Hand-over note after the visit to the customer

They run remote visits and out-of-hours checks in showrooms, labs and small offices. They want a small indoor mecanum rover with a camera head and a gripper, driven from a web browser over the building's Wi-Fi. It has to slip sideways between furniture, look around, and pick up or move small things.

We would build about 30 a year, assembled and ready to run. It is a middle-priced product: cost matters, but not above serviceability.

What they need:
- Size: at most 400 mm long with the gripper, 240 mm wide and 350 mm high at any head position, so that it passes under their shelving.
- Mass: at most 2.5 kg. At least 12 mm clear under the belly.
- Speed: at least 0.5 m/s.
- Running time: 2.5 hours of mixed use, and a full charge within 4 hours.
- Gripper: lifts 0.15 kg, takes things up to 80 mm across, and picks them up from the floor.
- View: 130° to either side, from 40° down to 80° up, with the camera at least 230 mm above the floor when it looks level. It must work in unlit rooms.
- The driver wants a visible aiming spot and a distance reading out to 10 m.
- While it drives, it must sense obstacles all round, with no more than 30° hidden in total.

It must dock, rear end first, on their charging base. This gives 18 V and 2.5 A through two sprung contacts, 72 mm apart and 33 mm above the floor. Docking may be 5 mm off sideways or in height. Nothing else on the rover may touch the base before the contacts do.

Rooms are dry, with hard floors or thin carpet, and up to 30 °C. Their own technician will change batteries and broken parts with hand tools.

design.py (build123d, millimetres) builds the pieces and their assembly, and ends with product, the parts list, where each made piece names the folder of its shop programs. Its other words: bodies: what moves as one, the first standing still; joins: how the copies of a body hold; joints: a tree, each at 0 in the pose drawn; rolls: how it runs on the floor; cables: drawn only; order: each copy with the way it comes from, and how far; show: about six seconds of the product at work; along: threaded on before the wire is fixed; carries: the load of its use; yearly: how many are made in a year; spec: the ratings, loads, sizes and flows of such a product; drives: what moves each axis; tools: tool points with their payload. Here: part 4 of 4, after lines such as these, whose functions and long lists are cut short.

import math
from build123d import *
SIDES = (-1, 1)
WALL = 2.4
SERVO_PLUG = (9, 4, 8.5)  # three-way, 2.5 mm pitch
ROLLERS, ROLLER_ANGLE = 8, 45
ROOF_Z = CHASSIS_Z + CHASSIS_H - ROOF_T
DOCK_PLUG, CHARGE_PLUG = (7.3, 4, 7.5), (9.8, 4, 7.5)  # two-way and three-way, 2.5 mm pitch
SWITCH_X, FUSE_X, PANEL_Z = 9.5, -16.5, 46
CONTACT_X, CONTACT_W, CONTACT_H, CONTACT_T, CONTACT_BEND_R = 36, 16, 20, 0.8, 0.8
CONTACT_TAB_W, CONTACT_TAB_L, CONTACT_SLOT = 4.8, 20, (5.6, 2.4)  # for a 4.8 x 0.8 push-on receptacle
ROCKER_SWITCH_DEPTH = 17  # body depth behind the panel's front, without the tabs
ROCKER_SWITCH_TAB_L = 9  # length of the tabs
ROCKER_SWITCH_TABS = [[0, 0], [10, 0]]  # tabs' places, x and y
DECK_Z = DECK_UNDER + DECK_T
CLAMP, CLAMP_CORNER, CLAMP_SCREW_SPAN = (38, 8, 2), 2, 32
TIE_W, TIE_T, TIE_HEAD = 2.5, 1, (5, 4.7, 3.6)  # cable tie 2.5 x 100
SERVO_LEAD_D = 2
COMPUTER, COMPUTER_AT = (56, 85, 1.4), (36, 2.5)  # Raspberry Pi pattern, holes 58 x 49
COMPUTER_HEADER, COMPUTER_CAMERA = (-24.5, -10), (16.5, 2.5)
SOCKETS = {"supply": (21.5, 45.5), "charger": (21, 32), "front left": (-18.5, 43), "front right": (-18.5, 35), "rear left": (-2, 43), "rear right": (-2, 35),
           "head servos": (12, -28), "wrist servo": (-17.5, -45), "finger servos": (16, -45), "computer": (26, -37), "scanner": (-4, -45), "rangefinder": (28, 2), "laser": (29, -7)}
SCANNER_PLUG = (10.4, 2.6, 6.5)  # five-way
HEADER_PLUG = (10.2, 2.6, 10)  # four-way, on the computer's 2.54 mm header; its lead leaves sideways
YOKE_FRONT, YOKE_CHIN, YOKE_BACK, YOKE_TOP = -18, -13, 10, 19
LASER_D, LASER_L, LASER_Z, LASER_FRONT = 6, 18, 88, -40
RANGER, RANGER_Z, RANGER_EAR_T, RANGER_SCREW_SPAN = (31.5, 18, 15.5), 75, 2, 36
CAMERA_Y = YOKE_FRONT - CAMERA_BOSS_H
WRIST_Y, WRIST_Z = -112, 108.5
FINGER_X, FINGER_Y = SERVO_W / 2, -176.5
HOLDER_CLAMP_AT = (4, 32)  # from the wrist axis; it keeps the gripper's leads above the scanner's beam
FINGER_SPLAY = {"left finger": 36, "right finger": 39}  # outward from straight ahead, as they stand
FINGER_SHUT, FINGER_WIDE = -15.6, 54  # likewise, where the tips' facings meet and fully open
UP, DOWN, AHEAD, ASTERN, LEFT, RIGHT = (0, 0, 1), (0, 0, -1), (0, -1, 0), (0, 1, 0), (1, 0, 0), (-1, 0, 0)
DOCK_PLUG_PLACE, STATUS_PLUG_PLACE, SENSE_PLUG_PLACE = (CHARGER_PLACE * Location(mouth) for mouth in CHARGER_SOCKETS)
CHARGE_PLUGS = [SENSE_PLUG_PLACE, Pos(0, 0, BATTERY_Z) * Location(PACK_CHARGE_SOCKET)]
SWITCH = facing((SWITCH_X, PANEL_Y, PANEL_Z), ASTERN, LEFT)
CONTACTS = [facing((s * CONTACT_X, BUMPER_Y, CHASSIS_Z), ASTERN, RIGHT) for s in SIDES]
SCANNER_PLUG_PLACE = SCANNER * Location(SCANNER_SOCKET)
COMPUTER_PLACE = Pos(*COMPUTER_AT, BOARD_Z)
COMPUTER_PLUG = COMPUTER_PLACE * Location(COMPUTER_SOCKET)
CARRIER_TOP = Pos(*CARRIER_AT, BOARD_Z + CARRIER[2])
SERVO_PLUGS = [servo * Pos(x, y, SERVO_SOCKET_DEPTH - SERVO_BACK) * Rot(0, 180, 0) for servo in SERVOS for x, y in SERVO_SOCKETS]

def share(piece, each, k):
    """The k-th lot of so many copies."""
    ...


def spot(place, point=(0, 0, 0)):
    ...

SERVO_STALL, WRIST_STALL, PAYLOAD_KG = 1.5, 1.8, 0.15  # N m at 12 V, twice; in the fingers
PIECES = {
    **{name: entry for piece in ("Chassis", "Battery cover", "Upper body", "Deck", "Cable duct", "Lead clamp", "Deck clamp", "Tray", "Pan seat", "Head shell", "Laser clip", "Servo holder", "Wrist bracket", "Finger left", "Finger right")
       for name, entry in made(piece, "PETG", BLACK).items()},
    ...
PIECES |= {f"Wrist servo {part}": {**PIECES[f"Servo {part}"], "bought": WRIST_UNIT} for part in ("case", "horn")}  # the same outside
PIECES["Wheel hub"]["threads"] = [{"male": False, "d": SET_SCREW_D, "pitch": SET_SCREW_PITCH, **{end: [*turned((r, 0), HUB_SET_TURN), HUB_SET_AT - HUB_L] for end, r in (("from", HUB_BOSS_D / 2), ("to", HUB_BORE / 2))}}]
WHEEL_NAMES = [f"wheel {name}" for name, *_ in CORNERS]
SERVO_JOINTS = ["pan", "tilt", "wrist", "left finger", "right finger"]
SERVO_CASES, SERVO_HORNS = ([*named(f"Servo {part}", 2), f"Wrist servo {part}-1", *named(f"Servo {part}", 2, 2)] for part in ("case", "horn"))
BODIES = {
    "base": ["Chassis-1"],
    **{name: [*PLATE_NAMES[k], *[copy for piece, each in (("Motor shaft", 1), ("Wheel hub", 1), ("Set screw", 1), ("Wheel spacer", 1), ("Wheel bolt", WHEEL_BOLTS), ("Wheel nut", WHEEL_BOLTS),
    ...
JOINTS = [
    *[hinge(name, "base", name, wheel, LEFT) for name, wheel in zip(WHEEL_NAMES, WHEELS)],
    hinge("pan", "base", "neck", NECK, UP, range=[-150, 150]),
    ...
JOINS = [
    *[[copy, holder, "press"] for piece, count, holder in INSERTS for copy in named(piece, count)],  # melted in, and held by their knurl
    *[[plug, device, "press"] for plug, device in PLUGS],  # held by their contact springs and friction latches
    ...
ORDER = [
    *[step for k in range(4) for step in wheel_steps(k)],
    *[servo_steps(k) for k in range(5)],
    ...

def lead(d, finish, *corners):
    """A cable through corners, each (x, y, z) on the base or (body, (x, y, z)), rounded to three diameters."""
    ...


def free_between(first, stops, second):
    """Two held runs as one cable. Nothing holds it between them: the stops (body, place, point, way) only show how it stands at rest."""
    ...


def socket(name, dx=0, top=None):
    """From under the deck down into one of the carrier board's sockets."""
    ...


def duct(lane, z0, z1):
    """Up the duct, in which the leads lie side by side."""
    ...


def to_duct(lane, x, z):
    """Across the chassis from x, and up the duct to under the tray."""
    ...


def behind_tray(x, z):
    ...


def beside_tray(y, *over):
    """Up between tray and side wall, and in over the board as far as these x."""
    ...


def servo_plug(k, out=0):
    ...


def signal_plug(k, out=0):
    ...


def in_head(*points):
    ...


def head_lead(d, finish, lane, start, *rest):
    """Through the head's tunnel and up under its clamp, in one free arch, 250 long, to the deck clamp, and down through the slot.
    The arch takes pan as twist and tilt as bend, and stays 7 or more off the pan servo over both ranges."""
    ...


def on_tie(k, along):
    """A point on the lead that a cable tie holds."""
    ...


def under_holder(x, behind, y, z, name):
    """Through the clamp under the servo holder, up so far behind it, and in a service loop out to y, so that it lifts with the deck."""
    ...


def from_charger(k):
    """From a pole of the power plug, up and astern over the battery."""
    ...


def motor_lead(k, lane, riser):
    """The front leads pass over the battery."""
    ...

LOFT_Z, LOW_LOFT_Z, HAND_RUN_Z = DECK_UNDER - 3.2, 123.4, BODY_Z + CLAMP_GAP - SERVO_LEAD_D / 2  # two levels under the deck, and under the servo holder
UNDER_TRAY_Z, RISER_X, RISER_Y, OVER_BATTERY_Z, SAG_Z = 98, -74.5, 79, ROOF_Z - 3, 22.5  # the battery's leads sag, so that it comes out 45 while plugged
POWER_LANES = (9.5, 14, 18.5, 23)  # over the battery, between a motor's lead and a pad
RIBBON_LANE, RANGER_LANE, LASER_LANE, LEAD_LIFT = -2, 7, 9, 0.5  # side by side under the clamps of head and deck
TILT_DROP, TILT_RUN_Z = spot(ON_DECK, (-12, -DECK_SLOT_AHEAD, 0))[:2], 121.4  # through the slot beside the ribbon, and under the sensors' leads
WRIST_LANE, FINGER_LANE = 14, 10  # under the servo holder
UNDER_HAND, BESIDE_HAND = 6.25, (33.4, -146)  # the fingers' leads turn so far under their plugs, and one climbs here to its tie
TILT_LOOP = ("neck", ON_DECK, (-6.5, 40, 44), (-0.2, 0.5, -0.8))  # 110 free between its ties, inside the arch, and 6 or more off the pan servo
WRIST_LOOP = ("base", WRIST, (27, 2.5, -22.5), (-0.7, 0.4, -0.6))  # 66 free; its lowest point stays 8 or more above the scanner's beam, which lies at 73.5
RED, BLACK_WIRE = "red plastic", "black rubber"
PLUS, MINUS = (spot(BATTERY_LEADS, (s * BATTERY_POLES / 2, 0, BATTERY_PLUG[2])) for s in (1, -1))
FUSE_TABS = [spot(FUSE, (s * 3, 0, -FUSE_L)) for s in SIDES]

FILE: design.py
SWITCH_ENDS = [spot(SWITCH, (x, y, -ROCKER_SWITCH_DEPTH - ROCKER_SWITCH_TAB_L)) for x, y in ROCKER_SWITCH_TABS]
SUPPLY_ENDS = [spot(CARRIER_TOP, (SOCKETS["supply"][0] + s * 2.5, SOCKETS["supply"][1] + 4.5, 4)) for s in (1, -1)]
CONTACT_ENDS = [spot(contact, (0, CONTACT_H + CONTACT_T, 2 - CONTACT_TAB_L)) for contact in CONTACTS]
DOCK_ENDS = [spot(DOCK_PLUG_PLACE, (s * 1.25, 0, DOCK_PLUG[2])) for s in SIDES]
CHARGE_ENDS = [spot(plug, (0, 0, CHARGE_PLUG[2])) for plug in CHARGE_PLUGS]
SCANNER_END = [spot(SCANNER_PLUG_PLACE, (0, 0, SCANNER_PLUG[2] + out)) for out in (0, 22.5)]
CSI = spot(COMPUTER_PLACE, (*COMPUTER_CAMERA, COMPUTER[2] + 5.5))
TILT_LEAD = spot(SERVO_PLUGS[2], (SERVO_PLUG[0] / 2, 0, SERVO_PLUG[2] - 1.2))  # its three wires bend flat over the plug
HEADER_LEAD = spot(COMPUTER_PLUG, (0, HEADER_PLUG[1] / 2 + 0.6, HEADER_PLUG[2] - 1.2))

# Supply rails
#   Battery, 11.1 V (9 to 12.6 V), 16 A: pack with 20 A protection > XT60 plug > 16 A fuse > the charger's 20 A power path > 16 A main switch > the carrier board's supply terminal,
#     in 1.5 mm2 wire. The switch cuts all drives. With all nine motors stalled it carries 4 x 1.64 A + 4 x 1.5 A + 2.2 A for the wrist + 1 A for the converter = 15.8 A.
#   Charging: the base's 18 V, 2.5 A supply > contacts > 0.5 mm2 wire > charger, which gives 3 A in all and draws 2.3 A. It feeds the waiting rover (1.1 A) from its load poles,
#     and the pack with the rest (1.9 A, or 2 A with the rover off) from its pack poles, up to 12.6 V: about 3 h. Its shunt lies in the pack's branch alone, so the charge ends at 0.2 A
#     with the main switch on or off, or after 6 h; the pack then rests, and the base feeds the rover. It stops outside 0 to 45 C, by a three-core lead (sense, thermistor, minus)
#     to the pack. The contacts are dead off the base. Its status and enable lines go to the controller, by a 1.5 mm plug that fits no other socket of the carrier board.
#     Its heat leaves through a thermal pad and an aluminium spreader, by the chassis's roof and front wall.
#   5 V, 3 A: converter on the carrier board, for computer (1.3 A with camera and lamps), scanner (0.5 A), rangefinder (0.12 A), laser (0.03 A) and the 3.3 V regulator.
#   3.3 V, 0.1 A: regulator on the carrier board, for controller, encoders and inertial board.
# Loads
#   Wheel motors, 1.6 A at stall: a 3.6 A bridge each on the carrier board, which limits the current to 1.64 A, in a reversal too.
#     Each has a six-wire lead, with its encoder's supply and two channels to the controller. Resistors hold the bridges off, so that the wheels coast, while the controller resets.
#   Servos, 1.5 A at stall each and 2.2 A for the wrist's, on the controller's half-duplex bus, two at most behind a 3 A plug and a 3 A quick-acting fuse, in flat leads of three 0.34 mm2 cores:
#     pan and tilt from the socket "head servos", the wrist from "wrist servo", both fingers from "finger servos".
#   Scanner (supply, serial line both ways, motor speed), rangefinder (supply, I2C) and laser (switched by a transistor, and off until commanded): a lead each to the carrier board.
#   Camera and its lamps: 15-way ribbon to the computer. Computer: 5 V and the serial line from the carrier board.
# A lead of several cores is one cable, the ribbon is 16 wide and folded at its corners, and the plugs in the carrier board's sockets and the push-on receptacles are left off
CABLES = [
    lead(2.4, RED, PLUS, *[(x, 49, z) for x, z in ((PLUS[0], PLUS[2]), (PLUS[0], SAG_Z), (FUSE_TABS[0][0], SAG_Z), (FUSE_TABS[0][0], PANEL_Z))], FUSE_TABS[0]),
    lead(2.4, RED, *from_charger(0), (POWER_LANES[0], 36, OVER_BATTERY_Z), (POWER_LANES[0], 54, PANEL_Z), (FUSE_TABS[1][0], 54, PANEL_Z), FUSE_TABS[1]),
    lead(2.4, RED, *from_charger(1), (POWER_LANES[1], 46, OVER_BATTERY_Z), (SWITCH_ENDS[0][0], 60, PANEL_Z), SWITCH_ENDS[0]),
    lead(2.4, RED, SWITCH_ENDS[1], *to_duct(0, SWITCH_ENDS[1][0], PANEL_Z), *behind_tray(SUPPLY_ENDS[0][0], SUPPLY_ENDS[0][2]), SUPPLY_ENDS[0]),
    lead(2.4, BLACK_WIRE, *from_charger(2), (POWER_LANES[2], 26, OVER_BATTERY_Z), (POWER_LANES[2] - 1, 38, PANEL_Z), *duct(1, PANEL_Z - 7, UNDER_TRAY_Z),
         *behind_tray(SUPPLY_ENDS[1][0], SUPPLY_ENDS[1][2]), SUPPLY_ENDS[1]),
    lead(2.4, BLACK_WIRE, *from_charger(3), (POWER_LANES[3], 27, OVER_BATTERY_Z), *[(x, 42, z) for x, z in ((37, OVER_BATTERY_Z), (37, SAG_Z), (MINUS[0], SAG_Z), (MINUS[0], MINUS[2]))], MINUS),
    *[lead(1.6, finish, tab, (*tab[:2], ROOF_Z - 1.5), (tab[0] * 0.9, 68, ROOF_Z - 1.5), (end[0], 60, ROOF_Z - 1.5), (end[0], -20, ROOF_Z - 1.5), (end[0], -44, end[2]), end)
      for tab, end, finish in zip(CONTACT_ENDS, DOCK_ENDS, (RED, BLACK_WIRE))],
    lead(2.4, BLACK_WIRE, CHARGE_ENDS[0], (CHARGE_ENDS[0][0], -42.5, CHARGE_ENDS[0][2]), (-44, -42.5, CHARGE_ENDS[0][2]), (-44, -46, SAG_Z), (CHARGE_ENDS[1][0], -48, SAG_Z), (CHARGE_ENDS[1][0], -48, CHARGE_ENDS[1][2]), CHARGE_ENDS[1]),
    lead(1.6, BLACK_WIRE, signal_plug(0), signal_plug(0, 8), (signal_plug(0)[0], -33, OVER_BATTERY_Z - 1), *to_duct(6, signal_plug(0)[0], OVER_BATTERY_Z - 1), *beside_tray(61.5, -36), *socket("charger")),
    *[motor_lead(k, lane, beside_tray(*way)) for k, (lane, *way) in enumerate(((4, 54.5), (2, 46.5), (5, 58.2, -52), (3, 50.2, -52)))],
    lead(1.6, BLACK_WIRE, HEADER_LEAD, *socket("computer", top=HEADER_LEAD[2])),
    lead(1.6, BLACK_WIRE, *SCANNER_END, (*SCANNER_END[1][:2], LOW_LOFT_Z), *socket("scanner", top=LOW_LOFT_Z)),
    lead(SERVO_LEAD_D, BLACK_WIRE, servo_plug(0), servo_plug(0, 6.65), *[(x, y, servo_plug(0, 6.65)[2]) for x, y in ((-62, -26), (-62, -4), (-24, -4))], *socket("head servos", top=servo_plug(0, 6.65)[2])),
    free_between(lead(SERVO_LEAD_D, BLACK_WIRE, *[("neck", at) for at in (TILT_LEAD, (TILT_LEAD[0], 13.5, TILT_LEAD[2]), on_tie(0, -7), on_tie(0, TIE_W / 2))]), [TILT_LOOP],
                 lead(SERVO_LEAD_D, BLACK_WIRE, on_tie(2, TIE_W / 2), on_tie(2, -10), (*TILT_DROP, DECK_Z), (*TILT_DROP, TILT_RUN_Z), (*servo_plug(1)[:2], TILT_RUN_Z), servo_plug(1))),
    lead(SERVO_LEAD_D, BLACK_WIRE, servo_plug(3), servo_plug(3, 6.7), (*servo_plug(3, 6.7)[:2], HAND_RUN_Z), (WRIST_LANE, servo_plug(3)[1], HAND_RUN_Z),
         *under_holder(WRIST_LANE, 8.5, -48, LOFT_Z - 2, "wrist servo")),
    free_between(lead(SERVO_LEAD_D, BLACK_WIRE, *[("hand", at) for at in (servo_plug(4), servo_plug(4, UNDER_HAND), (*BESIDE_HAND, servo_plug(4, UNDER_HAND)[2]), (*BESIDE_HAND, 120), on_tie(1, 10), on_tie(1, -TIE_W / 2))]),
                 [WRIST_LOOP], lead(SERVO_LEAD_D, BLACK_WIRE, (FINGER_LANE, WRIST_Y + HOLDER_CLAMP_AT[1] - CLAMP[1] / 2, HAND_RUN_Z), *under_holder(FINGER_LANE, 5.8, -18, LOFT_Z + 0.8, "finger servos"))),
    lead(SERVO_LEAD_D, BLACK_WIRE, *[("hand", at) for at in (servo_plug(5), servo_plug(5, UNDER_HAND), servo_plug(6, UNDER_HAND), servo_plug(6))]),
    head_lead(0.3, "white plastic", RIBBON_LANE, in_head((0, CAMERA_Y + 1.2, 35.5), (0, CAMERA_Y + 1.2, 31), (0, YOKE_FRONT + WALL, 31)),
              (8, 4, LOFT_Z + 1), (38, 4, LOFT_Z + 1), (38, -70, LOFT_Z + 1), (38, -70, LOW_LOFT_Z - 2), (CSI[0], -10, LOW_LOFT_Z - 2), (*CSI[:2], LOW_LOFT_Z - 2), CSI),
    head_lead(1.6, BLACK_WIRE, RANGER_LANE, [("head", signal_plug(1)), *in_head((0, -4, RANGER_Z), (2.5, -4, 32))],
              (14, 8.5, LOW_LOFT_Z), (-66, 8.5, LOW_LOFT_Z), (-66, 25, LOW_LOFT_Z), (-7, 25, LOW_LOFT_Z), *socket("rangefinder", top=LOW_LOFT_Z)),
    *[head_lead(1, finish, LASER_LANE + s / 2, in_head((s / 2, LASER_FRONT + LASER_L, LASER_Z), (s / 2, -15, LASER_Z), (s / 2 + 5, -7.5, 70), (s / 2 + 5.5, -7.5, 32)),
                (16 + s / 2, 6 - s / 2, LOW_LOFT_Z), (s / 2 - 58, 6 - s / 2, LOW_LOFT_Z), (s / 2 - 58, s / 2 - 2, LOW_LOFT_Z), (-7 - s, s / 2 - 2, LOW_LOFT_Z), *socket("laser", -s, LOW_LOFT_Z - 1.4))
      for s, finish in zip(SIDES, (BLACK_WIRE, RED))],
]


def fingers_to(angle):
    return {name: angle - splay for name, splay in FINGER_SPLAY.items()}


product = {
    "name": "Rover with camera head and gripper",
    "yearly": 30,
    "pieces": PIECES,
    "bodies": BODIES,
    "joins": JOINS,
    "joints": JOINTS,
    "drives": [  # at 12 V; the firmware sets the servos' limits, and ramps the wheels' speed at 2.5 m/s2, well under the 4.3 that would tip the loaded rover
        *[{"joint": name, "by": [f"Gearmotor-{k + 1}", f"Motor shaft-{k + 1}"], "rated": 0.11, "peak": 0.44, "speed": 1338} for k, name in enumerate(WHEEL_NAMES)],
        *[{"joint": name, "by": [SERVO_CASES[k], SERVO_HORNS[k]], "rated": stall / 5, "peak": stall, "speed": speed}
          for k, name in enumerate(SERVO_JOINTS) for stall, speed in [(WRIST_STALL, 582) if name == "wrist" else (SERVO_STALL, 354)]],
        {"joint": "scanner", "by": ["Scanner base-1", "Scanner head-1"], "rated": 0.002, "peak": 0.01, "speed": 3600},
    ],
    "tools": [{"on": "Wrist bracket-1", "at": [0, FINGER_Y - 50, WRIST_Z], "payload_kg": PAYLOAD_KG}],
    "carries": [{"on": ["Finger left-1", "Finger right-1"], "newtons": round(9.81 * PAYLOAD_KG, 1)}],
    "rolls": {"along": list(AHEAD), "wheels": [[name, *share("Roller tread", ROLLERS, k)] for k, name in enumerate(WHEEL_NAMES)]},
    "cables": CABLES,
    "order": ORDER,
    "show": [
        {"move": {"roll": 120, "pan": 70, "tilt": 40, "scanner": 720}, "seconds": 1.3},
        {"move": {"pan": -80, "tilt": 15, "scanner": 1440}, "seconds": 1.1},
        {"move": {"roll": 200, "pan": 0, "tilt": -28, "wrist": -35, **fingers_to(FINGER_WIDE)}, "seconds": 1.1},
        {"move": fingers_to(FINGER_SHUT + 4), "seconds": 0.7},
        {"move": {"wrist": 30, "tilt": 0}, "seconds": 0.8},
        {"move": {"roll": 0, "wrist": 0, "left finger": 0, "right finger": 0}, "seconds": 1.3},
    ],
    "spec": {"grams": 2100, "volts": 11.1, "watts": 20, "run_hours": 2.5,
             "loads": [{"joint": joint, "newton_metres": SERVO_STALL} for joint in ("left finger", "right finger")]},
}
